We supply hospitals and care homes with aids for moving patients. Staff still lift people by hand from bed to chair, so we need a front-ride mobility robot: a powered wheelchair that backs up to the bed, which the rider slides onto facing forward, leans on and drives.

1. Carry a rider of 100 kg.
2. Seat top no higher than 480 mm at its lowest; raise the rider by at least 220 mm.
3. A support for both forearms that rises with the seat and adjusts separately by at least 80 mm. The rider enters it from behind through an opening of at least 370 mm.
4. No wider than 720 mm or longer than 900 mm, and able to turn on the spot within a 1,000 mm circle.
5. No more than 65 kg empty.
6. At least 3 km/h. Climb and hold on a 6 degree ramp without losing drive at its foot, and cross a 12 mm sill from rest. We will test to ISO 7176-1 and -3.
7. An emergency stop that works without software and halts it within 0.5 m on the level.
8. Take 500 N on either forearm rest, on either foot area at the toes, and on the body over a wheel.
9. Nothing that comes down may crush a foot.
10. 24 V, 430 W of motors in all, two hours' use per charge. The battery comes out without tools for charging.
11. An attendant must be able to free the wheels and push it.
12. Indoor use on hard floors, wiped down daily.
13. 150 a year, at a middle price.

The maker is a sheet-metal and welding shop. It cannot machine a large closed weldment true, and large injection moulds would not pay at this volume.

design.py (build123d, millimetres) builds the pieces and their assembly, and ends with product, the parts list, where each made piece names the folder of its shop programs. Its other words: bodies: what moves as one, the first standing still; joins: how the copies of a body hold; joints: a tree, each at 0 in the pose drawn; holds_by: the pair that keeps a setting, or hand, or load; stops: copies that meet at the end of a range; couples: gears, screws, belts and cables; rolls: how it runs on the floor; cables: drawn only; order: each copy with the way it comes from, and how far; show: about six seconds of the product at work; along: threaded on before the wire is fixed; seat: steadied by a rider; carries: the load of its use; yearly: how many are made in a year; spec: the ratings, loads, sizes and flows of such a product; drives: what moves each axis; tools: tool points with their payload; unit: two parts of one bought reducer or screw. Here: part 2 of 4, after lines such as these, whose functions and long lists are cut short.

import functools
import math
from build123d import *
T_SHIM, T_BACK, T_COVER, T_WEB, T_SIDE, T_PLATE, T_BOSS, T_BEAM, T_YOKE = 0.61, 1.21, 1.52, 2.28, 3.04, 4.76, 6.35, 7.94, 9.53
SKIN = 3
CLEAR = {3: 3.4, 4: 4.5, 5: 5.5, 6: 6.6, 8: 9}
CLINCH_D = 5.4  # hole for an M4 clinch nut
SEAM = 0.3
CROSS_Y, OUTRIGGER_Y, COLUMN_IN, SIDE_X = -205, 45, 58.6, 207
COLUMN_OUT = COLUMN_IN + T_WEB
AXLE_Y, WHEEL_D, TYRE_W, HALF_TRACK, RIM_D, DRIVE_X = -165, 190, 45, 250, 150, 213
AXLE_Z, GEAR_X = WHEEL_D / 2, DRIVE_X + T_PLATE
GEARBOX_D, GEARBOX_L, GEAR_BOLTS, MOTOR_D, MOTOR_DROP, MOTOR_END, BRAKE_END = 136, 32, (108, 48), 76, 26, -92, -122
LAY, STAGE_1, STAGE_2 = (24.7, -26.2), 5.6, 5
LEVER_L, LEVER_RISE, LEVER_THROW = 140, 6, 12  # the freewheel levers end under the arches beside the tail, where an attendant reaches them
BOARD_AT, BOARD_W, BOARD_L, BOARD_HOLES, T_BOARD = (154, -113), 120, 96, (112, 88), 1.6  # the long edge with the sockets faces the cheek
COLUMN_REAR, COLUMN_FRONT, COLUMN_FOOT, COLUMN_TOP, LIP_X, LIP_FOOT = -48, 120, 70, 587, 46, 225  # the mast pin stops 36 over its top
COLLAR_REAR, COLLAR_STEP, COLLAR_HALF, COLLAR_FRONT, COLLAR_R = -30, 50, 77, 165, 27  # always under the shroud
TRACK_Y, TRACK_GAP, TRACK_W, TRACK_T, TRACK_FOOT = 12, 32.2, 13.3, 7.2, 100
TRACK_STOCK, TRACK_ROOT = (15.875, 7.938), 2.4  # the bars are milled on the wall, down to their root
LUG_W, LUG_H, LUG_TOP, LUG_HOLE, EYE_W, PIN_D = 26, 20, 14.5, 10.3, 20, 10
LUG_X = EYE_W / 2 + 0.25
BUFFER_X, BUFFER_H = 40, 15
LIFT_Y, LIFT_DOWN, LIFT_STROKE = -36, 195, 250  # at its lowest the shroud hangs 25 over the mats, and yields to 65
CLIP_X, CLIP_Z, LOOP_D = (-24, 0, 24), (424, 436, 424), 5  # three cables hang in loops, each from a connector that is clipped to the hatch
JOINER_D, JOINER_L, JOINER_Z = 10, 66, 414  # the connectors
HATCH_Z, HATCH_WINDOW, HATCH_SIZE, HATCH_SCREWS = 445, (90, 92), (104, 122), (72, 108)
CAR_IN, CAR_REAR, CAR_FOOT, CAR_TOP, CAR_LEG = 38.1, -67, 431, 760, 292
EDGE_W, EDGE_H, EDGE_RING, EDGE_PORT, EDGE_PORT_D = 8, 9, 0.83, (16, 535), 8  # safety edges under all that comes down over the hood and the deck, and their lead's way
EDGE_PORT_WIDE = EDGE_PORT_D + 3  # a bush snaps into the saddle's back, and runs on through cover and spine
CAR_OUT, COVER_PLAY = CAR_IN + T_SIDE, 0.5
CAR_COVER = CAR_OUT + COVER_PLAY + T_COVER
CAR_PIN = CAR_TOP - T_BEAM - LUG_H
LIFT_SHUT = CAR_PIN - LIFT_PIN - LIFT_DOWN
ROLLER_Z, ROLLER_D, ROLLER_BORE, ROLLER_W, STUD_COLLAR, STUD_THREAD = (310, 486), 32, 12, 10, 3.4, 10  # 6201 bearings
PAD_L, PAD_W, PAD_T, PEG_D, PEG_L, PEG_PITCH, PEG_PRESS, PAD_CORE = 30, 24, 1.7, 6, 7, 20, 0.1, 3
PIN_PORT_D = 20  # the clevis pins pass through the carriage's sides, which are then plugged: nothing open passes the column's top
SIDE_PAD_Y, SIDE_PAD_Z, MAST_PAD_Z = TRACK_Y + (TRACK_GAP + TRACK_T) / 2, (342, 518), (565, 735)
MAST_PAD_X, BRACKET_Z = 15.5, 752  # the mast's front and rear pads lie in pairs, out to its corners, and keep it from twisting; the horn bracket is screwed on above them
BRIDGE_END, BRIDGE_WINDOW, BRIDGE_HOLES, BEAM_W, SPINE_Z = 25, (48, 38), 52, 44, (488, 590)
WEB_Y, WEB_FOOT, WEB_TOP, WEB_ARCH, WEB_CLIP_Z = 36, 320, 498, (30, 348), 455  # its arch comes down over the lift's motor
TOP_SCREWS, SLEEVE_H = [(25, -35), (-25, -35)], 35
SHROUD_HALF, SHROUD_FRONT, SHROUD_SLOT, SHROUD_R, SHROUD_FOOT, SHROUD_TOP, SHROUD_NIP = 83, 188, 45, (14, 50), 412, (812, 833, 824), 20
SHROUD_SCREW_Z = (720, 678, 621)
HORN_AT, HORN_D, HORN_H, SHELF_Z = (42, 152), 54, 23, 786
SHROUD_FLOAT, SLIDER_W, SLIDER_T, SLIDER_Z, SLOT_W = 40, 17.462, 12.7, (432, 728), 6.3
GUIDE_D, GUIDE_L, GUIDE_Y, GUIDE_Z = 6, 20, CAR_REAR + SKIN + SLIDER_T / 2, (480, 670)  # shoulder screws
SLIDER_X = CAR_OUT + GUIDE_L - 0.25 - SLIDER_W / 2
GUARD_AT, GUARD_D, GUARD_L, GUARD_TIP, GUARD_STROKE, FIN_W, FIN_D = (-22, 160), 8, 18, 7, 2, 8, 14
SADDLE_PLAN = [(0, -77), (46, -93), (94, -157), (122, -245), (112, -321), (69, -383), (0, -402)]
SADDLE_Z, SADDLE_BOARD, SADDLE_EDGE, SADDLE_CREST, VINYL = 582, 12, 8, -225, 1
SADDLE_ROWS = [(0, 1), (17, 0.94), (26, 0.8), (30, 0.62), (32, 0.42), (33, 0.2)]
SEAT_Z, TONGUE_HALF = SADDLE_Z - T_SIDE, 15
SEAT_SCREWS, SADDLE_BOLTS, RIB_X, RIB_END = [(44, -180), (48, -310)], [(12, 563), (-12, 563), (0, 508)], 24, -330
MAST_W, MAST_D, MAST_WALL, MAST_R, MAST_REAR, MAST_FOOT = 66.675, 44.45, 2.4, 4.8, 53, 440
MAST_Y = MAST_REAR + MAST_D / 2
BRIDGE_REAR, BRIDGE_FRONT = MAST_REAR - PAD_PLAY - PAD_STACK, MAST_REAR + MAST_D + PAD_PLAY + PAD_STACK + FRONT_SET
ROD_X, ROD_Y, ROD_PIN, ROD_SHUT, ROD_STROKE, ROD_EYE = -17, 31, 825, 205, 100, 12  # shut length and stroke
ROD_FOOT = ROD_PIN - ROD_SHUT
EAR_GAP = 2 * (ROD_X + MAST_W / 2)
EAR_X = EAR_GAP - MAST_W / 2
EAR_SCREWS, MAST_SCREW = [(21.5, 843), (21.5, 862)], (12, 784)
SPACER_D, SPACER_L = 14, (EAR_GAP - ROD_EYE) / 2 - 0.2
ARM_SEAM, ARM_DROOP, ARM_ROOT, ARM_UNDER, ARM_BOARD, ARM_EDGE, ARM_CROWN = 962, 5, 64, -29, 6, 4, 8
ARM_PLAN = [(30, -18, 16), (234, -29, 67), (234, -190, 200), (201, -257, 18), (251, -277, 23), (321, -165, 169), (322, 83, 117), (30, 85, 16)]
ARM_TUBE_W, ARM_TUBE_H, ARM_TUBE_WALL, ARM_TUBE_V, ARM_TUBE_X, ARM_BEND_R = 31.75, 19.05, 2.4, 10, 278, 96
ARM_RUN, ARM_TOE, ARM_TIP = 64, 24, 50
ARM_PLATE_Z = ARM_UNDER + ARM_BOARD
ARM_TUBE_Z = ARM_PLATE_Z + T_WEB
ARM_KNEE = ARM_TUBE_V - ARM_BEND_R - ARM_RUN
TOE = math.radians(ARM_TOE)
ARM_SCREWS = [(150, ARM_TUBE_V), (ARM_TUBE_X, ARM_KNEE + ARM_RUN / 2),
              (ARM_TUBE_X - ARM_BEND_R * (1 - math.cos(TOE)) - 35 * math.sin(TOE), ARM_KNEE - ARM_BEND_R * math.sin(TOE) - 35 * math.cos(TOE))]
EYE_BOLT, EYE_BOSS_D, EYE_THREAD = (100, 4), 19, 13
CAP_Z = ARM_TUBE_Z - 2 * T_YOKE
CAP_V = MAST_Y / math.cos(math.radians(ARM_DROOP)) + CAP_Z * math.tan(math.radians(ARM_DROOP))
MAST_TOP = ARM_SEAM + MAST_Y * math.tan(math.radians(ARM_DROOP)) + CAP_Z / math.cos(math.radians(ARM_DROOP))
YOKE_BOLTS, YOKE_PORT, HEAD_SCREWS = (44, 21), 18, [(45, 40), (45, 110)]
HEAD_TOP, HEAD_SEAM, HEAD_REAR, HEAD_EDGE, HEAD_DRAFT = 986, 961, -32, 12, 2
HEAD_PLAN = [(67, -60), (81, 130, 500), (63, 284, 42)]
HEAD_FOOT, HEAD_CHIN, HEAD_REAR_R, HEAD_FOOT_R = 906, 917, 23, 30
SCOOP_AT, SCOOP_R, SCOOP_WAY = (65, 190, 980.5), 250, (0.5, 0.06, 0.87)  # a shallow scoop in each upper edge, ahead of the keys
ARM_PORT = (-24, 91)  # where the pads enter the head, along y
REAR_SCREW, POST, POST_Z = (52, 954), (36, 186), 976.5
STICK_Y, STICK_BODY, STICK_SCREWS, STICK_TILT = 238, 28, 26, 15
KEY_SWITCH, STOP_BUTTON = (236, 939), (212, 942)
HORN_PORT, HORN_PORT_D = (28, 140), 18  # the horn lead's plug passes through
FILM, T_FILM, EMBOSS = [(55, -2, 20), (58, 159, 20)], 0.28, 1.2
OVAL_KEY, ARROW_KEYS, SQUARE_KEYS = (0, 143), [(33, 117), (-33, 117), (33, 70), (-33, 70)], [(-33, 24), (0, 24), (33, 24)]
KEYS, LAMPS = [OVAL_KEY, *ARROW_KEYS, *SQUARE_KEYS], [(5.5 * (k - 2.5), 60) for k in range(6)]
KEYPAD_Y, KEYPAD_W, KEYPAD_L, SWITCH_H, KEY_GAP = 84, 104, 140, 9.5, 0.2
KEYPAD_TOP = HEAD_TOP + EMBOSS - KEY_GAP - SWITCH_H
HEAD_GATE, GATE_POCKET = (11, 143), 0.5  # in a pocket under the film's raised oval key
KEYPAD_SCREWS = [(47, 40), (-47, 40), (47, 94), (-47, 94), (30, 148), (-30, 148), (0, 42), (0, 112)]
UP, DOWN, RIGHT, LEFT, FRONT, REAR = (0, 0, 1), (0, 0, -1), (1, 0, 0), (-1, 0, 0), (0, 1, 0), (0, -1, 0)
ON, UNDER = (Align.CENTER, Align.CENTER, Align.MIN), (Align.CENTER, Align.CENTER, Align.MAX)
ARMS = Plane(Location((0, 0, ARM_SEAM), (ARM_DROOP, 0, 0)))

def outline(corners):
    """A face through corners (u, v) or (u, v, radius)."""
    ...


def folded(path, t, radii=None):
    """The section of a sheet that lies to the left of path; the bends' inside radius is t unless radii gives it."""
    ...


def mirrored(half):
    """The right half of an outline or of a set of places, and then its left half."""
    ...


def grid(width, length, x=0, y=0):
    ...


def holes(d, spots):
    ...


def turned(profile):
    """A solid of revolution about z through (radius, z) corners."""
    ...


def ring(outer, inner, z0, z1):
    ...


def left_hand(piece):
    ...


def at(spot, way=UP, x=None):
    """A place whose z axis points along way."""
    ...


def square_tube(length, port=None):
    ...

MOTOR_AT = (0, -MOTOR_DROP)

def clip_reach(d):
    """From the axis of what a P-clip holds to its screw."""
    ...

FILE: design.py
HATCH_STUDS = [(x + clip_reach(JOINER_D), z) for x, z in zip(CLIP_X, CLIP_Z)]


def make_cable_hatch():  # carriage and mast go in with their cables hanging; these are drawn out here, plugged and clipped, and then it is screwed on
    with BuildPart() as p:
        with BuildSketch(Plane.XZ):
            with Locations((0, HATCH_Z)):
                RectangleRounded(*HATCH_SIZE, 6)
            add(holes(CLEAR[4], grid(*HATCH_SCREWS, 0, HATCH_Z)), mode=Mode.SUBTRACT)
            add(holes(4, HATCH_STUDS), mode=Mode.SUBTRACT)  # for flush M4 studs
        extrude(amount=-T_COVER)
    return p.part


def make_loop_connector():  # plug and socket, screwed together
    r, half = JOINER_D / 2, JOINER_L / 2
    side = [(r - 1.5, half), (r, half - 4), (r, 4), (r - 0.5, 4)]
    with BuildPart() as p:
        add(turned([(0, JOINER_L), *[(x, half + z) for x, z in side], *[(x, half - z) for x, z in reversed(side)], (0, 0)]))
    return p.part


def make_column_collar():  # keeps the walls from spreading when the rider leans on one arm
    with BuildPart() as p:
        with BuildSketch():
            add(outline(mirrored([(LIP_X, COLUMN_FRONT, 8), (LIP_X, COLLAR_STEP + 1, 3), (COLUMN_OUT, COLLAR_STEP + 1, 2), (COLUMN_OUT, COLLAR_REAR), (COLUMN_OUT + 5, COLLAR_REAR, 3),
                                  (COLLAR_HALF, COLLAR_REAR + 40, 30), (COLLAR_HALF, COLLAR_FRONT, COLLAR_R)])))
        extrude(amount=T_PLATE)
    return p.part


def make_column_foot():
    with BuildPart() as p:
        with BuildSketch():
            add(outline(mirrored([(26, LIFT_Y - 22, 5), (COLUMN_IN, COLUMN_REAR + 7), (COLUMN_IN, 30)])))
            add(holes(6, mirrored([(BUFFER_X, TRACK_Y)])), mode=Mode.SUBTRACT)  # M6
        extrude(amount=T_BEAM)
    return p.part


def make_track_bar():  # the wall lies at x = 0 and the roller runs on y = 0
    root = TRACK_T - TRACK_STOCK[1]
    with BuildPart() as p:
        with BuildSketch():
            Polygon((0, root), (TRACK_ROOT, root), (TRACK_ROOT, 0), (TRACK_W, 0), (TRACK_W, TRACK_T), (0, TRACK_T), align=None)
        extrude(amount=(COLUMN_TOP - TRACK_FOOT) / 2, both=True)
    return p.part


def make_lug():
    with BuildPart() as p:
        with BuildSketch(Plane.YZ):
            add(outline(mirrored([(LUG_W / 2, -LUG_H), (LUG_W / 2, LUG_TOP, 3)])))
            Circle(LUG_HOLE / 2, mode=Mode.SUBTRACT)
        extrude(amount=T_PLATE / 2, both=True)
    return p.part


def pin_profile(grip, head):
    """(radius, z) along a pin whose head stands on z = 0; its groove takes a DIN 6799 clip."""
    r = PIN_D / 2
    return [(0, head), (6.5, head), (7, head - 0.5), (7, 0), (r, 0), (r, -grip), (4, -grip), (4, -grip - 1.1), (r, -grip - 1.1), (r, -grip - 2.9), (r - 0.5, -grip - 3.4), (0, -grip - 3.4)]


PIN_GRIP, PIN_HEAD = 2 * (LUG_X + T_PLATE) + 0.4, 3
MAST_PIN_GRIP, MAST_PIN_HEAD = EAR_GAP + 2 * T_SIDE + 0.4, 15


def make_clevis_pin():
    with BuildPart() as p:
        add(turned(pin_profile(PIN_GRIP, PIN_HEAD)))
    return p.part


def make_mast_pin():
    with BuildPart() as p:
        add(turned(pin_profile(MAST_PIN_GRIP, MAST_PIN_HEAD)))
    return p.part


def make_spacer():
    with BuildPart() as p:
        Cylinder(SPACER_D / 2, SPACER_L)
        chamfer(p.edges().filter_by(GeomType.CIRCLE), 0.3)
        Hole(PIN_D / 2 + 0.1)
    return p.part


def make_buffer():
    with BuildPart() as p:
        add(turned([(0, BUFFER_H), (10, BUFFER_H, 3), (10, 0), (3, 0), (3, -10), (0, -10)]))
    return p.part


# ---------------------------------------------------------------- actuators; the origin is the lower pin, which lies along x

def eye(z, radius, width, reach):
    """A pin eye at height z, on a neck that reaches up (or down) from it."""
    with BuildPart(mode=Mode.PRIVATE) as p:
        with BuildSketch(Plane.YZ):
            with Locations((0, z)):
                Circle(radius)
            with Locations((0, z + reach / 2)):
                Rectangle(1.4 * radius, abs(reach))
            add(holes(PIN_D + 0.1, [(0, z)]), mode=Mode.SUBTRACT)
        extrude(amount=width / 2, both=True)
    return p.part


LIFT_CASE, TUBE_SOCKET, LIFT_NUT, LIFT_NUT_L = 112, 15, 116, 14


def lift_tube_foot(press=0.0):
    with BuildSketch(Plane.XY.offset(LIFT_CASE - TUBE_SOCKET), mode=Mode.PRIVATE) as s:
        RectangleRounded(26 - press, 28 - press, 3)
    return s.sketch


def make_lift_case():
    with BuildPart() as p:
        with BuildSketch(Plane.XY.offset(15)):
            with Locations((0, 5)):
                RectangleRounded(56, 58, 16)
        extrude(amount=LIFT_CASE - 15)
        fillet(p.edges().group_by(Axis.Z)[-1], 8)
        add(eye(0, 12, EYE_W, 17))
        extrude(lift_tube_foot(0.04), TUBE_SOCKET, mode=Mode.SUBTRACT)
        with Locations(at((0, 34, 55), FRONT)):  # the motor
            add(turned([(0, 0), (26, 0), (26, 82, 4), (10, 82), (10, 88), (0, 88)]))
    return p.part


def make_lift_tube():
    end = LIFT_NUT + LIFT_NUT_L + LIFT_STROKE
    with BuildPart() as p:
        extrude(lift_tube_foot(), end + 14 - LIFT_CASE + TUBE_SOCKET)
        add(turned([(6, LIFT_NUT), (11.6, LIFT_NUT), (11.6, end), (10.05, end), (10.05, end + 14), (0, end + 14), (0, end - 2), (6, end - 2)]), mode=Mode.SUBTRACT)
    return p.part


def make_lift_rod():
    neck = LIFT_SHUT - 38
    with BuildPart() as p:
        add(turned([(6.1, LIFT_NUT), (11.5, LIFT_NUT), (11.5, LIFT_NUT + LIFT_NUT_L), (10, LIFT_NUT + LIFT_NUT_L), (10, LIFT_SHUT - 16.5), (0, LIFT_SHUT - 16.5), (0, neck), (8, neck),
                    (8, LIFT_NUT + 30), (6.1, LIFT_NUT + 30)]))
        with Locations((0, 0, LIFT_SHUT + LUG_H - 0.5)):
            Box(EYE_W, 24, 36, align=UNDER)
        with Locations(at((0, 0, LIFT_SHUT), RIGHT)):
            Hole(PIN_D / 2 + 0.05)
    return p.part


ROD_CASE, ROD_NUT, ROD_NUT_L, ROD_MOTOR = 43, 50, 12, (34, -7)


def make_arm_actuator():
    end = ROD_NUT + ROD_NUT_L + ROD_STROKE
    with BuildPart() as p:
        with BuildSketch(Plane.XY.offset(15)):
            Circle(13.5)
            add(holes(38, [ROD_MOTOR]))
            with Locations((ROD_MOTOR[0] / 2, ROD_MOTOR[1] / 2)):
                Rectangle(ROD_MOTOR[0], 25, rotation=math.degrees(math.atan2(ROD_MOTOR[1], ROD_MOTOR[0])))
        extrude(amount=ROD_CASE - 15)
        add(turned([(0, ROD_CASE), (13, ROD_CASE), (13, end + 12), (9.05, end + 12), (9.05, end), (10.6, end), (10.6, ROD_NUT), (5, ROD_NUT), (5, end - 2), (0, end - 2)]))
        add(eye(0, 11, EYE_W, 16))
        with Locations((*ROD_MOTOR, ROD_CASE)):
            add(turned([(0, 0), (18, 0), (18, 62, 3), (0, 62)]))
    return p.part


def make_arm_rod():
    neck = ROD_SHUT - 16
    with BuildPart() as p:
        add(turned([(5.1, ROD_NUT), (10.5, ROD_NUT), (10.5, ROD_NUT + ROD_NUT_L), (9, ROD_NUT + ROD_NUT_L), (9, neck), (0, neck), (0, neck - 20), (5.1, neck - 20)]))
        add(eye(ROD_SHUT, 10.5, ROD_EYE, -17))
    return p.part


# ---------------------------------------------------------------- carriage

SIDE_PEGS = [(SIDE_PAD_Y, z + k * PEG_PITCH / 2) for z in SIDE_PAD_Z for k in (1, -1)] + [(MAST_Y + k * PEG_PITCH / 2, z) for z in MAST_PAD_Z for k in (1, -1)]
SIDE_SETS = [(SIDE_PAD_Y, z) for z in SIDE_PAD_Z] + [(MAST_Y, z) for z in MAST_PAD_Z]
PIN_PORTS = [(LIFT_Y, CAR_PIN), (ROD_Y, ROD_FOOT)]
BRIDGE_PADS, BRACKET_SCREWS = mirrored([(MAST_PAD_X, z) for z in MAST_PAD_Z]), mirrored([(BRIDGE_HOLES / 2, BRACKET_Z)])
BRIDGE_PEGS = [(x + k * PEG_PITCH / 2, z) for x, z in BRIDGE_PADS for k in (1, -1)]


def make_carriage_side():
    rear, front = CAR_REAR + 3.5, BRIDGE_FRONT + T_PLATE + 4
    with BuildPart() as p:
        with BuildSketch(Plane.YZ):
            add(outline([(rear, CAR_FOOT + 2), (-22, CAR_FOOT + 2, 12), (TRACK_Y - 20, CAR_LEG, 6), (TRACK_Y + 33, CAR_LEG, 6), (TRACK_Y + 44, 500, 60), (front, 534, 6), (front, CAR_TOP), (rear, CAR_TOP)]))
            add(holes(PIN_PORT_D, PIN_PORTS), mode=Mode.SUBTRACT)
            add(holes(STUD_THREAD + 0.1, [(TRACK_Y, z) for z in ROLLER_Z]), mode=Mode.SUBTRACT)
            add(holes(PEG_D, SIDE_PEGS), mode=Mode.SUBTRACT)
            add(holes(6, SIDE_SETS), mode=Mode.SUBTRACT)  # M6
            add(holes(5.1, [(GUIDE_Y, z) for z in GUIDE_Z]), mode=Mode.SUBTRACT)
        extrude(amount=T_SIDE)
    return p.part


def make_hole_plug():
    r = PIN_PORT_D / 2
    with BuildPart() as p:
        add(turned([(0, 1.5), (r + 2, 1.5, 1), (r + 2, 0), (r - 0.05, 0), (r - 0.05, -T_SIDE - 0.1), (r + 0.35, -T_SIDE - 0.8), (r - 0.5, -9), (r - 1.2, -9), (r - 1.2, 0), (0, 0)]))
        with PolarLocations(r, 6):
            Box(r, 1.8, 18, align=UNDER, mode=Mode.SUBTRACT)
    return p.part


WEB_CLIP = CLIP_X[2], WEB_Y + T_SIDE, WEB_CLIP_Z


def make_carriage_web():  # ties the two legs together behind the side pads
    radius, centre = WEB_ARCH
    with BuildPart() as p:
        with BuildSketch(Plane.XZ):
            add(outline(mirrored([(CAR_IN, WEB_FOOT), (CAR_IN, WEB_TOP)])))
            with Locations((0, centre - radius)):
                SlotCenterToCenter(2 * radius, 2 * radius, rotation=90, mode=Mode.SUBTRACT)
            add(holes(4, [(WEB_CLIP[0] - clip_reach(LOOP_D), WEB_CLIP_Z)]), mode=Mode.SUBTRACT)  # M4
        extrude(amount=-T_SIDE)
    return p.part


def make_carriage_spine():
    with BuildPart() as p:
        with BuildSketch(Plane.XZ):
            add(outline(mirrored([(28, CAR_FOOT, 3), (28, SPINE_Z[0], 4), (CAR_IN, SPINE_Z[0]), (CAR_IN, SPINE_Z[1])])))
            add(holes(8, SADDLE_BOLTS), mode=Mode.SUBTRACT)  # M8
            add(holes(EDGE_PORT_WIDE, [EDGE_PORT]), mode=Mode.SUBTRACT)
        extrude(amount=-T_BEAM)
    return p.part


def make_lift_beam():
    with BuildPart() as p:
        with BuildSketch():
            Rectangle(2 * CAR_IN, BEAM_W)
            add(holes(5, [(x, y - LIFT_Y) for x, y in TOP_SCREWS]), mode=Mode.SUBTRACT)  # M5
        extrude(amount=T_BEAM)
    return p.part


def make_actuator_shelf():
    with BuildPart() as p:
        Box(2 * CAR_IN, 2 * (BRIDGE_REAR - T_PLATE - ROD_Y), T_BEAM, align=ON)
    return p.part


def make_mast_bridge():  # two of these close the carriage to a box round the mast
    (low, high), (wide, tall) = MAST_PAD_Z, BRIDGE_WINDOW
    with BuildPart() as p:
        with BuildSketch(Plane.XZ):
            add(outline(mirrored([(CAR_IN, low - BRIDGE_END), (CAR_IN, high + BRIDGE_END)])))
            with Locations((0, (low + high) / 2)), GridLocations(0, tall + 12, 1, 2):
                RectangleRounded(wide, tall, 10, mode=Mode.SUBTRACT)
            add(holes(PEG_D, BRIDGE_PEGS), mode=Mode.SUBTRACT)
            add(holes(6, BRIDGE_PADS), mode=Mode.SUBTRACT)  # M6
            add(holes(4, BRACKET_SCREWS), mode=Mode.SUBTRACT)  # M4
        extrude(amount=T_PLATE / 2, both=True)
    return p.part


def make_slide_pad():  # its hollow pegs are pressed into reamed holes
    with BuildPart() as p:
        with BuildSketch():
            RectangleRounded(PAD_L, PAD_W, 3)
        extrude(amount=PAD_T)
        chamfer(p.edges().group_by(Axis.Z)[-1], 1)
        with Locations(*mirrored([(PEG_PITCH / 2, 0)])):
            Cylinder((PEG_D + PEG_PRESS) / 2, PEG_L, align=UNDER)
        chamfer(p.edges().group_by(Axis.Z)[0], 0.4)
        with Locations(*[(x, 0, PAD_T) for x in (PEG_PITCH / 2, -PEG_PITCH / 2)]):
            Hole(PAD_CORE / 2, PAD_T + PEG_L - 1.8)  # cores out the pegs, and holds grease
    return p.part


def make_pad_plate():  # backs a pad, and takes the point of its set screw
    with BuildPart() as p:
        with BuildSketch():
            RectangleRounded(PAD_L, PAD_W, 3)
            add(holes(PEG_D + 0.5, mirrored([(PEG_PITCH / 2, 0)])), mode=Mode.SUBTRACT)
        extrude(amount=T_BACK)
    return p.part


STUD_END, STUD_TAIL, STUD_COLLAR_D, STUD_FLATS = STUD_COLLAR + ROLLER_W + 2.4, -13, 17, 15


def make_roller_stud():
    r, groove = ROLLER_BORE / 2, STUD_COLLAR + ROLLER_W
    with BuildPart() as p:
        add(turned([(0, STUD_TAIL), (STUD_THREAD / 2 - 1, STUD_TAIL), (STUD_THREAD / 2, STUD_TAIL + 1), (STUD_THREAD / 2, 0), (STUD_COLLAR_D / 2, 0), (STUD_COLLAR_D / 2, STUD_COLLAR), (r, STUD_COLLAR),
                    (r, groove), (5.75, groove), (5.75, groove + 1.1), (r, groove + 1.1), (r, STUD_END - 0.4), (r - 0.4, STUD_END), (0, STUD_END)]))  # groove for a DIN 471 clip
        with Locations(*[(side * (STUD_FLATS / 2 + 2), 0, 0) for side in (1, -1)]):
            Box(4, STUD_COLLAR_D, STUD_COLLAR, align=ON, mode=Mode.SUBTRACT)
    return p.part


def make_carriage_cover():  # the saddle's bolts clamp it, and the shroud's guide screws pin its flanges
    with BuildPart() as p:
        with BuildSketch(Plane.XY.offset(CAR_FOOT)):
            add(folded([(-CAR_COVER, COLUMN_REAR - 2), (-CAR_COVER, CAR_REAR), (CAR_COVER, CAR_REAR), (CAR_COVER, COLUMN_REAR - 2)], T_COVER))
        extrude(amount=CAR_TOP - CAR_FOOT)
        with Locations(*[at((0, GUIDE_Y, z), RIGHT) for z in GUIDE_Z]):
            Hole(GUIDE_D / 2 + 0.2)
        with Locations(*[at((x, CAR_REAR, z), REAR) for x, z in SADDLE_BOLTS]):
            Hole(CLEAR[8] / 2, 3)
        with Locations(at((EDGE_PORT[0], CAR_REAR, EDGE_PORT[1]), REAR)):
            Hole(EDGE_PORT_WIDE / 2, 3)
    return p.part


def make_carriage_edge():  # forms the foot of the cover and of the saddle's back, and stops the lift when it meets a foot
    with BuildPart() as p:
        with BuildSketch(Plane.XY.offset(CAR_FOOT)):
            add(outline(mirrored([(TONGUE_HALF, CAR_REAR - T_BEAM), (TONGUE_HALF, CAR_REAR), (CAR_COVER, CAR_REAR, 3), (CAR_COVER, CAR_REAR + T_COVER + T_BEAM)])))
        extrude(amount=-EDGE_H)
    return p.part


def make_carriage_top():
    with BuildPart() as p:
        with BuildSketch():
            add(outline(mirrored([(CAR_COVER - COVER_PLAY, CAR_REAR, 3), (CAR_COVER - COVER_PLAY, MAST_REAR - 1, 3)])))
            add(holes(28, [(ROD_X, ROD_Y)]), mode=Mode.SUBTRACT)
            add(holes(CLEAR[5], TOP_SCREWS), mode=Mode.SUBTRACT)
        extrude(amount=T_COVER)
    return p.part


def make_rod_sleeve():
    return square_tube(SLEEVE_H)


SLOTS = [z - SHROUD_FLOAT / 2 for z in GUIDE_Z]
SLOT_L = SHROUD_FLOAT + GUIDE_D


def make_shroud_slider():
    foot, top = SLIDER_Z
    with BuildPart() as p:
        with Locations((0, 0, foot)):
            Box(SLIDER_W, SLIDER_T, top - foot, align=ON)
        with BuildSketch(Plane.YZ):
            with Locations(*[(0, z) for z in SLOTS]):
                SlotOverall(SLOT_L, SLOT_W, rotation=90)
        extrude(amount=SLIDER_W, both=True, mode=Mode.SUBTRACT)
        with Locations(*[at((0, 0, z), REAR) for z in SHROUD_SCREW_Z]):
            Hole(2)  # M4
    return p.part


def make_shroud_fin():  # guides the front of the shroud in the horn bracket, and presses the guard switch
    wall, nose, tip = SHROUD_FRONT - SKIN, GUARD_AT[1] - 6, SHELF_Z + GUARD_TIP
    foot = SHELF_Z - SHROUD_FLOAT - 12
    with BuildPart() as p:
        with BuildSketch(Plane.YZ):
            add(outline([(wall, foot), (wall, tip + 14), (wall - 8, tip + 14), (nose, tip + 6, 2), (nose, tip), (wall - FIN_D, tip, 2), (wall - FIN_D, foot + 6), (wall - FIN_D + 4, foot)]))
        extrude(amount=FIN_W / 2, both=True)
    return p.part


def make_shroud():  # for service it is unscrewed from its sliders, lifted, sprung open and drawn off forward
    low, crest, front = SHROUD_TOP
    rear_r, front_r = SHROUD_R
    with BuildPart() as p:
        with BuildSketch(Plane.XY.offset(SHROUD_FOOT)):
            add(folded(mirrored([(SHROUD_SLOT, CAR_REAR), (SHROUD_HALF, CAR_REAR), (SHROUD_HALF, SHROUD_FRONT)]), SKIN, [r - SKIN for r in (rear_r, front_r, front_r, rear_r)]))
        extrude(amount=crest + 5 - SHROUD_FOOT)
        with BuildSketch(Plane.YZ):
            with BuildLine():
                top = Spline((CAR_REAR + rear_r, low), (-15, crest - 10), (40, crest), (SHROUD_FRONT - front_r, front), tangents=((1, 0.3), (1, 0)))
                Polyline(top @ 1, (200, front), (200, 850), (-80, 850), (-80, low), top @ 0)
            make_face()
        extrude(amount=SHROUD_HALF + 1, both=True, mode=Mode.SUBTRACT)
        with BuildSketch(Plane.XZ.offset(-CAR_REAR)):
            add(outline(mirrored([(SHROUD_SLOT, low - SHROUD_NIP - 2), (SHROUD_SLOT + SHROUD_NIP, low)])))
            add(outline(mirrored([(SHROUD_SLOT + SHROUD_NIP - 4, SHROUD_FOOT), (SHROUD_SLOT, SHROUD_FOOT + SHROUD_NIP - 2)])))
        extrude(amount=-SKIN, mode=Mode.SUBTRACT)
        with Locations(*[at((side * SLIDER_X, CAR_REAR, z), REAR) for side in (1, -1) for z in SHROUD_SCREW_Z]):
            Hole(CLEAR[4] / 2, 5)
    return p.part


def make_horn_bracket():
    rear, front = BRIDGE_FRONT + T_PLATE, SHROUD_FRONT - SKIN - 3
    x, y = HORN_AT
    with BuildPart() as p:
        with BuildSketch(Plane.YZ):
            add(folded([(front, SHELF_Z), (rear, SHELF_Z), (rear, MAST_PAD_Z[1] - 10)], T_WEB))
        extrude(amount=33, both=True)
        with BuildSketch(Plane.XY.offset(SHELF_Z)):
            add(outline([(30, y - 18), (x + 14, y - 18, 8), (x + 14, y + 14, 8), (30, y + 14)]))
        extrude(amount=-T_WEB)
        with BuildSketch(Plane.XY.offset(SHELF_Z)):
            with Locations((GUARD_AT[0], front)):
                RectangleRounded(FIN_W + 1, 2 * FIN_D - 3, 1)
            add(holes(GUARD_D + 0.3, [GUARD_AT]))
            add(holes(CLEAR[4], [HORN_AT]))
        extrude(amount=-T_WEB, mode=Mode.SUBTRACT)
        with BuildSketch(Plane.XZ.offset(-rear)):
            add(holes(CLEAR[4], BRACKET_SCREWS))
            add(holes(9, mirrored([(MAST_PAD_X, MAST_PAD_Z[1])])))  # a key reaches the pads' set screws
        extrude(amount=-T_WEB, mode=Mode.SUBTRACT)
    return p.part


def make_guard_switch():
    with BuildPart() as p:
        add(turned([(0, -GUARD_L), (3.3, -GUARD_L), (3.3, -9), (GUARD_D / 2, -9), (GUARD_D / 2, 0), (6, 0), (6, 3), (1.55, 3), (1.55, -4), (0, -4)]))
    return p.part


def make_guard_plunger():  # pressed in by the shroud's weight
    with BuildPart() as p:
        add(turned([(0, -3), (1.5, -3), (1.5, GUARD_TIP, 0.8), (0, GUARD_TIP)]))
    return p.part


def make_horn():
    with BuildPart() as p:
        add(turned([(2, 0), (HORN_D / 2, 0), (HORN_D / 2, HORN_H, 3), (0, HORN_H), (0, 8), (2, 8)]))
    return p.part


# ---------------------------------------------------------------- saddle

def make_saddle_back():
    with BuildPart() as p:
        with BuildSketch(Plane.XZ):
            add(outline(mirrored([(TONGUE_HALF, CAR_FOOT), (TONGUE_HALF, 484, 10), (RIB_X + 9, 500, 6), (RIB_X + 9, SEAT_Z, 3)])))
            add(holes(CLEAR[8], SADDLE_BOLTS), mode=Mode.SUBTRACT)
            add(holes(EDGE_PORT_D, [EDGE_PORT]), mode=Mode.SUBTRACT)
        extrude(amount=T_BEAM)
    return p.part


RIB_ROOT = CAR_REAR - T_BEAM
RIB_FOOT = [(RIB_END, SEAT_Z - 9), (-170, 548, 200), (RIB_ROOT, 504)]


def make_saddle_rib():
    with BuildPart() as p:
        with BuildSketch(Plane.YZ):
            add(outline([(RIB_ROOT, SEAT_Z), (RIB_END, SEAT_Z), *RIB_FOOT]))
        extrude(amount=T_SIDE / 2, both=True)
    return p.part


def make_rib_edge():  # its channel straddles the rib's lower edge
    rib = make_saddle_rib()
    with BuildPart() as p:
        with BuildSketch(Plane.YZ):
            add(outline([*[(y, z - EDGE_H + 1, *r) for y, z, *r in RIB_FOOT], *[(y, z + 5, *r) for y, z, *r in reversed(RIB_FOOT)]]))
            split(bisect_by=Plane.YZ.offset(RIB_ROOT - 4), keep=Keep.BOTTOM)
        extrude(amount=EDGE_W / 2, both=True)
        add(rib, mode=Mode.SUBTRACT)
    return p.part


def make_seat_plate():
    with BuildPart() as p:
        with BuildSketch():
            add(outline(mirrored([(62, RIB_END, 12), (56, -162, 12)])))
            add(holes(CLEAR[6], mirrored(SEAT_SCREWS)), mode=Mode.SUBTRACT)
        extrude(amount=T_SIDE)
    return p.part

def saddle_outline(size=1.0, grow=0.0):
    spots = [(x * size, SADDLE_CREST + (y - SADDLE_CREST) * size) for x, y in mirrored(SADDLE_PLAN)]
    egg = Edge.make_spline([Vector(*s) for s in spots], periodic=True)
    if egg.tangent_at(0).X > 0:
        grow = -grow
    return Face(Wire(Edge.make_spline([egg @ (k / 24) + (egg % (k / 24)).cross(Vector(UP)) * grow for k in range(24)], periodic=True, parameters=list(range(25)))))


def saddle_base(grow):
    with BuildPart() as p:
        with BuildSketch(Plane.XY.offset(-grow)):
            add(saddle_outline(1, grow))
        extrude(amount=SADDLE_BOARD + grow, dir=UP)
        fillet(p.edges().group_by(Axis.Z)[0], SADDLE_EDGE + grow)
    return p.part


def saddle_dome(grow):
    half, rows = SADDLE_PLAN[3][0], SADDLE_ROWS
    with BuildPart() as p:
        for k, (z, size) in enumerate(rows):
            (z0, s0), (z1, s1) = rows[max(k - 1, 0)], rows[min(k + 1, len(rows) - 1)]
            slope = math.atan2((s0 - s1) * half, z1 - z0) if k else 0
            with BuildSketch(Plane.XY.offset(SADDLE_BOARD + z + grow * math.sin(slope))):
                add(saddle_outline(size, grow * math.cos(slope)))
        loft()
    return p.part


def saddle_body(grow):
    base, dome = saddle_base(grow), saddle_dome(grow)
    with BuildPart() as p:
        add([base, dome])
    return p.part


def make_saddle_board():
    base = saddle_base(0)
    with BuildPart() as p:
        add(base)
        with Locations(*mirrored(SEAT_SCREWS)):
            Hole(4)
    return p.part


def make_saddle_foam():
    return saddle_dome(0)


SADDLE_MOUTH = 0.8


def make_saddle_cover():
    outer, inner = saddle_body(VINYL), saddle_body(0)
    with BuildPart() as p:
        add(outer)
        add(inner, mode=Mode.SUBTRACT)
        with BuildSketch():
            add(saddle_outline(SADDLE_MOUTH))
        extrude(amount=2, both=True, mode=Mode.SUBTRACT)  # the rim is turned under and stapled
    return p.part


def make_saddle_edge():  # runs round under the saddle, from rib to rib
    with BuildPart() as p:
        with BuildSketch(Plane.XY.offset(-VINYL)):
            add(saddle_outline(EDGE_RING, EDGE_W / 2))
            add(saddle_outline(EDGE_RING, -EDGE_W / 2), mode=Mode.SUBTRACT)
            with Locations((0, SADDLE_CREST)):
                Rectangle(2 * (RIB_X + EDGE_W), 200, align=(Align.CENTER, Align.MIN), mode=Mode.SUBTRACT)
        extrude(amount=EDGE_H, dir=DOWN)
    return p.part


def make_tee_nut():
    with BuildPart() as p:
        add(turned([(3, 1.3), (9.5, 1.3), (9.5, 0), (3.98, 0), (3.98, -7.7), (3, -7.7)]))  # prongs left off
    return p.part


# ---------------------------------------------------------------- mast and arms

def make_mast():
    with BuildPart() as p:
        with BuildSketch(Plane.XY.offset(MAST_FOOT)):
            with Locations((0, MAST_Y)):
                RectangleRounded(MAST_W, MAST_D, MAST_R)
                RectangleRounded(MAST_W - 2 * MAST_WALL, MAST_D - 2 * MAST_WALL, MAST_R - MAST_WALL, mode=Mode.SUBTRACT)
        extrude(amount=MAST_TOP + 10 - MAST_FOOT)
        split(bisect_by=ARMS.offset(CAP_Z), keep=Keep.BOTTOM)
        with Locations(*[at((x, MAST_REAR, z), REAR) for x, z in EAR_SCREWS]):
            Hole(CLEAR[5] / 2, 4)
        with Locations(at((MAST_SCREW[0], MAST_REAR, MAST_SCREW[1]), REAR)):
            Hole(2, 4)  # M4; the screw's head catches the mast on the carriage when its pin is out
    return p.part


def make_nut_plate():  # welded inside the mast behind the right ear
    (x, low), (_, high) = EAR_SCREWS
    with BuildPart() as p:
        with BuildSketch(Plane.XZ):
            with Locations((x - 1, (low + high) / 2)):
                RectangleRounded(16, high - low + 18, 2)
            add(holes(5, EAR_SCREWS), mode=Mode.SUBTRACT)  # M5
        extrude(amount=-T_BOSS)
    return p.part


T_PLUG, PLUG_SQUEEZE = 5, 0.4


def make_mast_plug():  # grips the two cables where their loops begin; it is only pushed in, and comes out through the hatch
    with BuildPart() as p:
        with BuildSketch():
            RectangleRounded(MAST_W - 2 * (MAST_WALL - PLUG_SQUEEZE), MAST_D - 2 * (MAST_WALL - PLUG_SQUEEZE), MAST_R - MAST_WALL + PLUG_SQUEEZE)
            with Locations(*[(x, 0) for x in CLIP_X[:2]]):
                Circle(LOOP_D / 2 - 0.2, mode=Mode.SUBTRACT)
                Rectangle(2, MAST_D, align=(Align.CENTER, Align.MIN), mode=Mode.SUBTRACT)
        extrude(amount=T_PLUG)
    return p.part


def make_mast_cap():
    with BuildPart() as p:
        with BuildSketch():
            RectangleRounded(MAST_W, MAST_D, MAST_R)
            Circle(YOKE_PORT / 2 + 0.5, mode=Mode.SUBTRACT)
            add(holes(8, grid(*YOKE_BOLTS)), mode=Mode.SUBTRACT)  # M8
        extrude(amount=T_YOKE)
    return p.part


def make_left_ear():
    with BuildPart() as p:
        with BuildSketch(Plane.YZ):
            add(outline([(ROD_Y - 15, ROD_PIN - 17, 10), (90, ROD_PIN - 17, 4), (90, ROD_PIN + 12, 4), (ROD_Y - 15, ROD_PIN + 12, 10)]))
            add(holes(PIN_D + 0.2, [(ROD_Y, ROD_PIN)]), mode=Mode.SUBTRACT)
        extrude(amount=T_SIDE)
    return p.part


def make_right_ear():
    with BuildPart() as p:
        with BuildSketch(Plane.XY.offset(ROD_PIN - 16)):
            add(folded([(MAST_W / 2 - 3, MAST_REAR), (EAR_X, MAST_REAR), (EAR_X, ROD_Y - 15)], T_SIDE))
        extrude(amount=63)
        with BuildSketch(Plane.XZ.offset(-MAST_REAR)):
            add(outline([(EAR_X + 15, ROD_PIN - 16), (MAST_W / 2, ROD_PIN - 16), (MAST_W / 2, ROD_PIN + 9), (EAR_X + 15, ROD_PIN + 9, 3)]))
            add(holes(CLEAR[5], EAR_SCREWS))
        extrude(amount=T_SIDE, mode=Mode.SUBTRACT)
        with Locations(at((EAR_X, ROD_Y, ROD_PIN), RIGHT)):
            Hole(PIN_D / 2 + 0.1, 5)
    return p.part


def make_yoke_plate():
    with BuildPart() as p:
        with BuildSketch():
            add(outline(mirrored([(56, -12, 6), (54, 119, 8)])))
            add(holes(YOKE_PORT, [(0, CAP_V)]), mode=Mode.SUBTRACT)
            add(holes(CLEAR[8], grid(*YOKE_BOLTS, 0, CAP_V)), mode=Mode.SUBTRACT)
            add(holes(4, mirrored(HEAD_SCREWS)), mode=Mode.SUBTRACT)  # M4
        extrude(amount=T_YOKE)
    return p.part


def arm_path(start):
    """The arm tube's centre line on the right side, from x = start to its tip."""
    z = ARM_TUBE_Z + ARM_TUBE_H / 2
    toe = Vector(ARM_TUBE_X, ARM_KNEE - ARM_BEND_R * math.tan(TOE / 2), z)
    tip = toe + Vector(-math.sin(TOE), -math.cos(TOE)) * (ARM_BEND_R * math.tan(TOE / 2) + ARM_TIP)
    with BuildLine(mode=Mode.PRIVATE) as line:
        FilletPolyline((start, ARM_TUBE_V, z), (ARM_TUBE_X, ARM_TUBE_V, z), toe, tip, radius=ARM_BEND_R)
    return line.wire()


def make_arm_tube():
    path = arm_path(0)
    with BuildPart() as p:
        with BuildSketch(Plane.YZ):
            with Locations((ARM_TUBE_V, ARM_TUBE_Z + ARM_TUBE_H / 2)):
                RectangleRounded(ARM_TUBE_W, ARM_TUBE_H, 1.5 * ARM_TUBE_WALL)
                RectangleRounded(ARM_TUBE_W - 2 * ARM_TUBE_WALL, ARM_TUBE_H - 2 * ARM_TUBE_WALL, 0.5 * ARM_TUBE_WALL, mode=Mode.SUBTRACT)
        sweep(path=path)
        with Locations(*[(x, v, ARM_TUBE_Z) for x, v in ARM_SCREWS]):
            Hole(2.5, 5)  # M5
        with Locations((*EYE_BOLT, ARM_TUBE_Z)):
            Hole(3, 5)  # M6
        mirror(about=Plane.YZ)
    return p.part


def make_eye_boss():  # the eye bolt's collar seats on steel
    with BuildPart() as p:
        Cylinder(EYE_BOSS_D / 2, T_BOSS, align=UNDER)
        Hole(3)  # M6
    return p.part


def arm_outline(grow):
    with BuildSketch(mode=Mode.PRIVATE) as s:
        add(outline(ARM_PLAN))
        if grow:
            offset(amount=grow)
    return s.sketch


def make_arm_plate():  # welded under the tube, it carries the whole pad; turned over, it is the left one
    with BuildPart() as p:
        with BuildSketch():
            add(arm_outline(-1))
            split(bisect_by=Plane.YZ.offset(ARM_ROOT))
            add(holes(CLEAR[5], ARM_SCREWS), mode=Mode.SUBTRACT)
            add(holes(CLEAR[6], [EYE_BOLT]), mode=Mode.SUBTRACT)
        extrude(amount=T_WEB / 2, both=True)
    return p.part


def arm_base(grow):
    with BuildPart() as p:
        with BuildSketch(Plane.XY.offset(ARM_UNDER - grow)):
            add(arm_outline(grow))
        extrude(amount=ARM_BOARD + grow)
        fillet(p.edges().group_by(Axis.Z)[0], ARM_EDGE + grow)
    return p.part


def arm_cushion(grow):
    """A border up to the sewn seam, and the top panel's crown inside it."""
    with BuildPart() as p:
        for inset, z0, z1, edge in ((0, ARM_PLATE_Z, 0, 2), (4.5, -4, ARM_CROWN, 6)):
            with BuildPart() as layer:
                with BuildSketch(Plane.XY.offset(z0)):
                    add(arm_outline(grow - inset))
                extrude(amount=z1 + grow - z0)
                draft(layer.faces().filter_by(lambda f: abs(f.normal_at().Z) < 0.1), Plane.XY.offset(z0), 1)
                fillet(layer.edges().group_by(Axis.Z)[-1], edge + grow)
        ledge = p.faces().filter_by(Plane.XY).sort_by(Axis.Z)[1]
        fillet(ledge.inner_wires()[0].edges(), 1.8 - grow)
    return p.part


@functools.cache
def arm_body(grow):
    base, cushion = arm_base(grow), arm_cushion(grow)
    with BuildPart() as p:
        add([base, cushion])
    return p.part


@functools.cache
def make_right_arm_board():  # takes the cover's staples
    base = arm_base(0)
    with BuildPart() as p:
        add(base)
        split(bisect_by=Plane.YZ.offset(ARM_ROOT))
        with Locations(*ARM_SCREWS):
            Hole(CLEAR[5] / 2, 40)
        with Locations(EYE_BOLT):
            Hole(EYE_BOSS_D / 2 + 2.5, 40)
    return p.part


def arm_channel():
    path = arm_path(ARM_ROOT - 10)
    with BuildPart() as p:
        with BuildSketch(Plane.YZ.offset(ARM_ROOT - 10)):
            with Locations((ARM_TUBE_V, ARM_TUBE_Z + ARM_TUBE_H / 2 - 0.5)):
                Trapezoid(ARM_TUBE_W + 1.5, ARM_TUBE_H + 1, 88)
        sweep(path=path)
    return p.part


@functools.cache
def make_right_arm_foam():
    cushion, channel = arm_cushion(0), arm_channel()
    with BuildPart() as p:
        add(cushion)
        split(bisect_by=Plane.YZ.offset(ARM_ROOT))
        split(bisect_by=Plane.XY.offset(ARM_TUBE_Z))
        add(channel, mode=Mode.SUBTRACT)
    return p.part


ARM_HEM = 14


@functools.cache
def make_right_arm_cover():
    outer, inner = arm_body(VINYL), arm_body(0)
    with BuildPart() as p:
        add(outer)
        add(inner, mode=Mode.SUBTRACT)
        with BuildSketch(Plane.XY.offset(ARM_UNDER)):
            add(arm_outline(-ARM_HEM))
        extrude(amount=2, both=True, mode=Mode.SUBTRACT)  # the rim is turned under and stapled
        split(bisect_by=Plane.YZ.offset(ARM_ROOT))
    return p.part


def make_left_arm_board():
    return left_hand(make_right_arm_board())


def make_left_arm_foam():
    return left_hand(make_right_arm_foam())


def make_left_arm_cover():
    return left_hand(make_right_arm_cover())


def make_eye_bolt():
    with BuildPart() as p:
        add(turned([(0, 8), (3, 8), (3.5, 3), (6, 2), (6, 0), (3, 0), (3, -EYE_THREAD), (0, -EYE_THREAD)]))
        with Locations(at((0, 0, 19.5), FRONT)):
            Torus(11, 2.5)
    return p.part


# ---------------------------------------------------------------- head

HEAD_LEAN = math.tan(math.radians(HEAD_DRAFT))
HEAD_BOSS, BLOCK_W = 3.5, 8


@functools.cache
def head_half(inset, way):
    """The head above (way 1) or below (way -1) its seam."""
    past = HEAD_SEAM - 30 * way
    rear, front, radius = (HEAD_TOP, HEAD_TOP, HEAD_REAR_R) if way > 0 else (HEAD_FOOT, HEAD_CHIN, HEAD_FOOT_R)
    with BuildPart() as p:
        with BuildSketch(Plane.XY.offset(HEAD_SEAM)):
            add(outline(mirrored(HEAD_PLAN)))
            if inset:
                offset(amount=-inset)
        extrude(amount=70, dir=(0, 0, way), taper=HEAD_DRAFT)
        with BuildSketch(Plane.YZ):
            add(outline([(HEAD_REAR + abs(rear - HEAD_SEAM) * HEAD_LEAN, rear, radius), (300, front), (300, past), (HEAD_REAR - 30 * HEAD_LEAN, past)]))
            if inset:
                offset(amount=-inset)
        extrude(amount=100, both=True, mode=Mode.INTERSECT)
        sides = p.faces().filter_by(lambda f: abs(f.normal_at().Z) < 0.1 and f.center().Y > 0)
        rim = [e for f in sides for e in f.edges() if sum(e in g.edges() for g in sides) == 1]
        fillet([e for e in rim if abs(e.center().Z - HEAD_SEAM) > 0.1], HEAD_EDGE - inset)
        if way > 0:
            x, y, z = Vector(SCOOP_AT) + Vector(SCOOP_WAY).normalized() * SCOOP_R
            with Locations(Pos(x, y, z), Pos(-x, y, z)):
                Sphere(SCOOP_R + inset, rotation=(90, 0, 90), mode=Mode.SUBTRACT)
    return p.part


def head_shell(way):
    outer, inner, (rear, front) = head_half(0, way), head_half(SKIN, way), ARM_PORT
    edge = ARM_CROWN + 2.5 if way > 0 else ARM_UNDER - 2.5
    ends = [(y + inward * 2, ARMS.from_local_coords((0, y, edge)).Z, 6) for y, inward in ((rear, 1), (front, -1))]
    with BuildPart() as p:
        add(outer)
        add(inner, mode=Mode.SUBTRACT)
        for side in (1, -1):
            with BuildSketch(Plane.YZ.offset(side * (ARM_ROOT - 6))):
                add(outline([(rear, HEAD_SEAM - way), *ends, (front, HEAD_SEAM - way)]))
            extrude(amount=side * 30, mode=Mode.SUBTRACT)
    return p.part


def on_head_side(side, y, z, x=UP):
    """A place on the lower shell's flat side, facing out."""
    (x0, y0, _), (x1, y1, _) = HEAD_PLAN[1:]
    toe = math.atan2(x0 - x1, y1 - y0)
    out = Vector(side * math.cos(toe), math.sin(toe), -HEAD_LEAN).normalized()
    return at((side * (x0 - (y - y0) * math.tan(toe) - (HEAD_SEAM - z) * HEAD_LEAN / math.cos(toe)), y, z), out, out.cross(Vector(x)))


KEY_PLACE, STOP_PLACE = on_head_side(1, *KEY_SWITCH), on_head_side(-1, *STOP_BUTTON)
REAR_SCREWS = [at((x, HEAD_REAR + (HEAD_SEAM - z) * HEAD_LEAN, z), (0, -1, -HEAD_LEAN)) for x, z in mirrored([REAR_SCREW])]
SIDE_HOLES = [(KEY_PLACE, 12.3), (STOP_PLACE, 16.5), *[(place, CLEAR[3]) for place in REAR_SCREWS]]
HEAD_SEATS = [ARMS.location * Pos(x, v, CAP_Z + T_YOKE) for x, v in mirrored(HEAD_SCREWS)]


def make_head_top():
    shell, under = head_shell(1), HEAD_TOP - SKIN
    with BuildPart() as p:
        add(shell)
        split(bisect_by=Plane.XY.offset(HEAD_SEAM + SEAM))
        for spots, z, depth in ((mirrored([POST]), POST_Z, under - POST_Z), (KEYPAD_SCREWS, KEYPAD_TOP, 7.2)):
            with BuildSketch(Plane.XY.offset(z)):
                add(holes(6.2, spots))
            extrude(amount=under + 0.5 - z, taper=-1)
            with Locations(*[(x, y, z) for x, y in spots]):
                Hole(1.15, depth)
        with BuildSketch(Plane.XY.offset(HEAD_TOP)):
            add(holes(10, KEYS))
            add(holes(3, LAMPS))
            add(holes(STICK_BODY + 0.6, [(0, STICK_Y)]))
            add(holes(CLEAR[3], grid(STICK_SCREWS, STICK_SCREWS, 0, STICK_Y)))
        extrude(amount=-SKIN, mode=Mode.SUBTRACT)
        with Locations((*HEAD_GATE, HEAD_TOP)):
            Hole(3, GATE_POCKET)
    return p.part


def make_screw_block():
    room = [head_half(SKIN, 1), head_half(SKIN, -1)]
    with BuildPart() as p:
        add(room)
        with Locations((0, HEAD_REAR, REAR_SCREW[1] - 6)):
            Box(BLOCK_W, 14, 28, align=(Align.CENTER, Align.MIN, Align.MIN), mode=Mode.INTERSECT)
        with Locations(Pos(-REAR_SCREW[0], 0, 0) * REAR_SCREWS[0]):
            Hole(1.15, 20)
    return p.part


def head_sleeves(grow, floor):
    """The sleeves that stand up in the lower shell: four to the yoke plate and two to the top's posts."""
    with BuildPart() as p:
        for seat, d in [*[(seat, 9) for seat in HEAD_SEATS], *[(Pos(x, y, POST_Z), 7) for x, y in mirrored([POST])]]:
            with BuildPart() as sleeve:
                with BuildSketch(Plane.XY.offset(seat.position.Z + 2)):
                    add(holes(d + 2 * grow, [(seat.position.X, seat.position.Y)]))
                extrude(amount=HEAD_FOOT - seat.position.Z - 6, taper=-1)
                split(bisect_by=Plane(seat).offset(-floor), keep=Keep.BOTTOM)
    return p.part


def make_head_bottom(drilled=True):
    shell, sleeves, bores = head_shell(-1), head_sleeves(2, 0), head_sleeves(0, HEAD_BOSS)
    with BuildPart() as p:
        add(sleeves)
        split(bisect_by=Plane((0, HEAD_REAR, HEAD_FOOT + 1), z_dir=(0, HEAD_FOOT - HEAD_CHIN, 300 - HEAD_REAR)))
        add(shell)
        add(bores, mode=Mode.SUBTRACT)
        with Locations(*[seat.position for seat in HEAD_SEATS]):
            Hole(2.6, 6)
        with Locations(*[(x, y, POST_Z) for x, y in mirrored([POST])]):
            Hole(CLEAR[3] / 2, 6)
        with BuildSketch(Plane.XY.offset(HEAD_FOOT)):
            with Locations((0, MAST_Y)):
                RectangleRounded(MAST_W + 1.5, MAST_D + 3, MAST_R)
            add(holes(HORN_PORT_D, [HORN_PORT]))
        extrude(amount=12, taper=-1, mode=Mode.SUBTRACT)
        for place, d in SIDE_HOLES if drilled else []:
            with Locations(place):
                Hole(d / 2, SKIN + 1)
    return p.part


HEAD_SLOPE = (HEAD_CHIN - HEAD_FOOT) / (300 - HEAD_REAR)
HORN_GROMMET = at((*HORN_PORT, HEAD_FOOT + (HORN_PORT[1] - HEAD_REAR) * HEAD_SLOPE), (0, HEAD_SLOPE, -1))


def make_horn_grommet():  # split, it closes round the lead once the plug is through
    r = HORN_PORT_D / 2
    with BuildPart() as p:
        add(turned([(1.5, 2), (r + 2.5, 2, 0.8), (r + 2.5, 0), (r, 0), (r, -SKIN), (r + 1.2, -SKIN), (r, -SKIN - 2), (1.5, -SKIN - 2)]))
    return p.part


def key_shapes(grow):
    with BuildSketch(mode=Mode.PRIVATE) as s:
        with Locations(OVAL_KEY):
            Ellipse(17.5 + grow, 11 + grow)
        for x, y in ARROW_KEYS:
            tip = 1 if y > KEYPAD_Y else -1
            corners = [(x, y + tip * (16 + 2 * grow)), *[(x + side * (14 + 1.7 * grow), y - tip * (8 + grow)) for side in (1, -1)]]
            add(outline([(*corner, 2 + grow) for corner in corners]))
        with Locations(*SQUARE_KEYS):
            RectangleRounded(23 + 2 * grow, 22 + 2 * grow, 2.5 + grow)
        with Locations(*LAMPS):
            RectangleRounded(3 + 2 * grow, 7 + 2 * grow, 1 + grow)
    return s.sketch


def make_keypad_film():
    with BuildPart() as p:
        with BuildSketch():
            add(outline(mirrored(FILM)))
        extrude(amount=T_FILM)
        extrude(key_shapes(T_FILM), amount=T_FILM + EMBOSS)
        extrude(key_shapes(0), amount=EMBOSS, mode=Mode.SUBTRACT)
    return p.part


def make_keypad_board():
    with BuildPart() as p:
        with BuildSketch():
            Rectangle(KEYPAD_W, KEYPAD_L)
            add(holes(3.2, [(x, y - KEYPAD_Y) for x, y in KEYPAD_SCREWS]), mode=Mode.SUBTRACT)
        extrude(amount=T_BOARD)
    return p.part


def make_joystick_base():
    with BuildPart() as p:
        add(turned([(0, -32), (STICK_BODY / 2, -32, 2), (STICK_BODY / 2, 0), (23, 0), (23, 6, 3), (0, 6)]))
        Sphere(8.05, mode=Mode.SUBTRACT)
        with Locations(*grid(STICK_SCREWS, STICK_SCREWS)):
            Cylinder(1.5, 4.2, align=ON, mode=Mode.SUBTRACT)  # M3 steel inserts
    return p.part


def make_joystick_knob():
    with BuildPart() as p:
        add(turned([(0, 7), (3, 7), (3, 24), (22.5, 24, 1), (22.5, 27, 1), (7.5, 39, 6), (9, 54, 40), (8, 66, 3), (0, 66)]))
        Sphere(8)
    return p.part


def make_joystick_boot():
    with BuildPart() as p:
        add(turned([(16, 9.5), (21, 12.5, 1.2), (11, 15.5, 1), (18, 18.5, 1.2), (9, 21.5, 0.8), (10, 24), (3, 24), (3, 22), (7, 22), (7, 12), (14, 9.5)]))
    return p.part


def make_key_switch():
    with BuildPart() as p:
        add(turned([(0, -28), (5.2, -28), (5.2, -17), (6, -17), (6, 0), (9.5, 0), (9.5, 2), (7, 4), (3.55, 4), (3.55, -6), (0, -6)]))
    return p.part


def make_key():
    with BuildPart() as p:
        with Locations((0, 0, -6)):
            Cylinder(3.5, 11, align=ON)
        with BuildSketch(Plane.XZ):
            add(outline(mirrored([(2.5, 4), (2.5, 9), (10, 12, 3), (9, 25, 5)])))
            add(holes(4, [(0, 20)]), mode=Mode.SUBTRACT)
        extrude(amount=1.2, both=True)
    return p.part


def make_stop_switch():
    with BuildPart() as p:
        add(turned([(0, -32), (7.2, -32), (7.2, -19), (8, -19), (8, 0), (11, 0), (11, 5), (5.05, 5), (5.05, -8), (0, -8)]))
    return p.part


def make_stop_button():
    with BuildPart() as p:
        add(turned([(0, -4), (5, -4), (5, 9), (15, 9), (15, 17, 5), (0, 19)]))
    return p.part


# ---------------------------------------------------------------- standard parts

def screw(d, length, head, key):
    """head: its (radius, z) corners from the shank outward; key: the hexagon socket, or None for a cross recess."""
    top = max(c[1] for c in head)
    with BuildPart() as p:
        add(turned([(0, -length), (0.4 * d, -length), (d / 2, 0.1 * d - length), *head, (0, top)]))
        with BuildSketch(Plane.XY.offset(top)):
            if key:
                RegularPolygon(key / 2, 6, major_radius=False)
            else:
                Rectangle(d, 0.25 * d)
                Rectangle(0.25 * d, d)
        extrude(amount=-0.45 * d, mode=Mode.SUBTRACT)
    return p.part


def button_screw(d, length):
    across, high, key = {3: (5.7, 1.65, 2), 4: (7.6, 2.2, 2.5), 5: (9.5, 2.75, 3), 6: (10.5, 3.3, 4), 8: (14, 4.4, 5)}[d]
    return screw(d, length, [(d / 2, 0), (across / 2, 0), (across / 2, 0.15 * high), (0.42 * across, 0.6 * high), (0.26 * across, high)], key)


def cap_screw(length):  # M8
    return screw(8, length, [(4, 0), (6.5, 0), (6.5, 7.3), (5.8, 8)], 6)


def countersunk_screw(length):  # M4
    return screw(4, length, [(2, -2.48), (4.48, 0)], 2.5)


def pan_screw(length):  # M4
    return screw(4, length, [(2, 0), (4, 0), (4, 1.4), (2.45, 3.1)], None)


def set_screw(length):  # M6, with a flat point
    return screw(6, length, [(3, 0)], 3)


def tapping_screw(d, length):
    return screw(d, length, [(d / 2, 0), (0.95 * d, 0), (0.95 * d, 0.48 * d), (0.62 * d, 0.83 * d)], None)


def shoulder_screw(d, length):
    thread_d, tail, neck_d, neck, across, high = {6: (5, 9.5, 3.86, 2.4, 10, 4.5), 10: (8, 13, 6.24, 2.8, 16, 7)}[d]
    with BuildPart() as p:
        add(turned([(0, -tail), (thread_d / 2, -tail), (thread_d / 2, -neck), (neck_d / 2, -neck), (neck_d / 2, 0), (d / 2, 0), (d / 2, length), (across / 2, length),
                    (across / 2, length + high), (0, length + high)]))
        with BuildSketch(Plane.XY.offset(length + high)):
            RegularPolygon(d / 4, 6, major_radius=False)
        extrude(amount=-0.42 * d, mode=Mode.SUBTRACT)
    return p.part


def make_clinch_nut():
    with BuildPart() as p:
        add(turned([(2, -0.9), (CLINCH_D / 2, -0.9), (CLINCH_D / 2, 0), (3.95, 0), (3.95, 2), (2, 2)]))
    return p.part


def make_clinch_stud():
    with BuildPart() as p:
        add(turned([(0, 0), (2, 0), (2, 11.5), (1.55, 12), (0, 12)]))
    return p.part


def make_lock_nut():
    body = nut(4, 7, 3.2)
    with BuildPart() as p:
        add(body)
        add(turned([(2, 3.2), (3.3, 3.2), (2.8, 5), (2, 5)]))
    return p.part


def nut(d, flats, high):
    with BuildPart() as p:
        with BuildSketch():
            RegularPolygon(flats / 2, 6, major_radius=False)
            Circle(d / 2, mode=Mode.SUBTRACT)
        extrude(amount=high)
    return p.part


def make_pin_clip():
    with BuildPart() as p:
        with BuildSketch():
            Circle(8)
            Circle(4, mode=Mode.SUBTRACT)
            Rectangle(10, 6.6, align=(Align.MIN, Align.CENTER), mode=Mode.SUBTRACT)
        extrude(amount=1)
    return p.part


def annulus(outer, inner, z0, z1):
    with BuildPart() as p:
        add(ring(outer, inner, z0, z1))
    return p.part


CLIP_W, CLIP_T, CLIP_BEND, CLIP_HOLE, CLIP_LEGS = 10, 1.2, 1, 4.4, 2.6


def p_clip(d):
    r, b, screw_x = d / 2 + CLIP_T / 2, CLIP_BEND + CLIP_T / 2, clip_reach(d)  # to the middle of the band: the loop, the upper leg's bend
    zl, zu, end = r + CLIP_T / 2, CLIP_LEGS - CLIP_T / 2, screw_x + CLIP_W / 2
    fall = math.asin((zl - zu - b) / (r + b))
    xb = (r + b) * math.cos(fall)
    deg = math.degrees(fall)
    with BuildPart() as band:
        with BuildLine(Plane.XZ) as path:
            Line((end, CLIP_T / 2), (0, CLIP_T / 2))
            CenterArc((0, zl), r, -90, -270 - deg)
            CenterArc((xb, zu + b), b, 180 - deg, 90 + deg)
            Line((xb, zu), (end, zu))
        with BuildSketch(Plane(origin=(end, 0, CLIP_T / 2), x_dir=(0, 1, 0), z_dir=(-1, 0, 0))):
            Rectangle(CLIP_W, CLIP_T)
        sweep(path=path.line)
        with Locations((screw_x, 0)):
            Cylinder(CLIP_HOLE / 2, 10, mode=Mode.SUBTRACT)
        fillet(band.edges().filter_by(Axis.Z).group_by(Axis.X)[-1], 0.4 * CLIP_W)  # the legs' rounded ends
    return band.part


EXTERNAL_CIRCLIP_T = 1  # ring thickness
EXTERNAL_CIRCLIP_LUG = 3.3  # height of the lugs, across the ring
EXTERNAL_CIRCLIP_B = 1.8  # ring's width opposite the gap
EXTERNAL_CIRCLIP_HOLE = 1.7  # plier holes
EXTERNAL_CIRCLIP_WIDE = 3.4  # width of a lug, along the ring
EXTERNAL_CIRCLIP_GROOVE = 11.5  # groove diameter
EXTERNAL_CIRCLIP_GAP = 3.3  # gap between the lugs, fitted


def make_external_circlip_ring():
    inner = EXTERNAL_CIRCLIP_GROOVE / 2  # it sits on the groove's floor
    across = EXTERNAL_CIRCLIP_GAP / 2 + EXTERNAL_CIRCLIP_WIDE / 2  # from the middle to a plier hole
    with BuildPart() as ring:
        with BuildSketch() as flat:
            with Locations((0, 0.2 * EXTERNAL_CIRCLIP_B)):
                Circle(inner + 0.8 * EXTERNAL_CIRCLIP_B)  # off centre: the ring thins towards its lugs
            with Locations((-across, -0.6 * inner), (across, -0.6 * inner)):
                Rectangle(EXTERNAL_CIRCLIP_WIDE, inner + EXTERNAL_CIRCLIP_LUG, align=(Align.CENTER, Align.MAX))
            Circle(inner + EXTERNAL_CIRCLIP_LUG, mode=Mode.INTERSECT)
            Circle(inner, mode=Mode.SUBTRACT)
            Rectangle(EXTERNAL_CIRCLIP_GAP, inner + 2 * EXTERNAL_CIRCLIP_LUG, align=(Align.CENTER, Align.MAX), mode=Mode.SUBTRACT)
            fillet(flat.vertices(), 0.15 * EXTERNAL_CIRCLIP_B)
            down = math.sqrt((inner + EXTERNAL_CIRCLIP_LUG - EXTERNAL_CIRCLIP_HOLE) ** 2 - across**2)
            with Locations((-across, -down), (across, -down)):
                Circle(EXTERNAL_CIRCLIP_HOLE / 2, mode=Mode.SUBTRACT)  # for the pliers
        extrude(amount=EXTERNAL_CIRCLIP_T)
    return ring.part


# ---------------------------------------------------------------- places; of a pair, copy 1 is on the right

SIDES, FLIP = (1, -1), Rot(0, 180, 0)
DRIVES = [at((s * GEAR_X, AXLE_Y, AXLE_Z), (s, 0, 0), (0, s, 0)) for s in SIDES]
MOTORS = [drive * Pos(*MOTOR_AT) for drive in DRIVES]
LAYS = [drive * Pos(*LAY) for drive in DRIVES]
LEVERS = [motor * Pos(0, 0, BRAKE_END - 2.2) * Rot(0, 0, turn) for motor, turn in zip(MOTORS, (180 - LEVER_RISE, LEVER_RISE))]
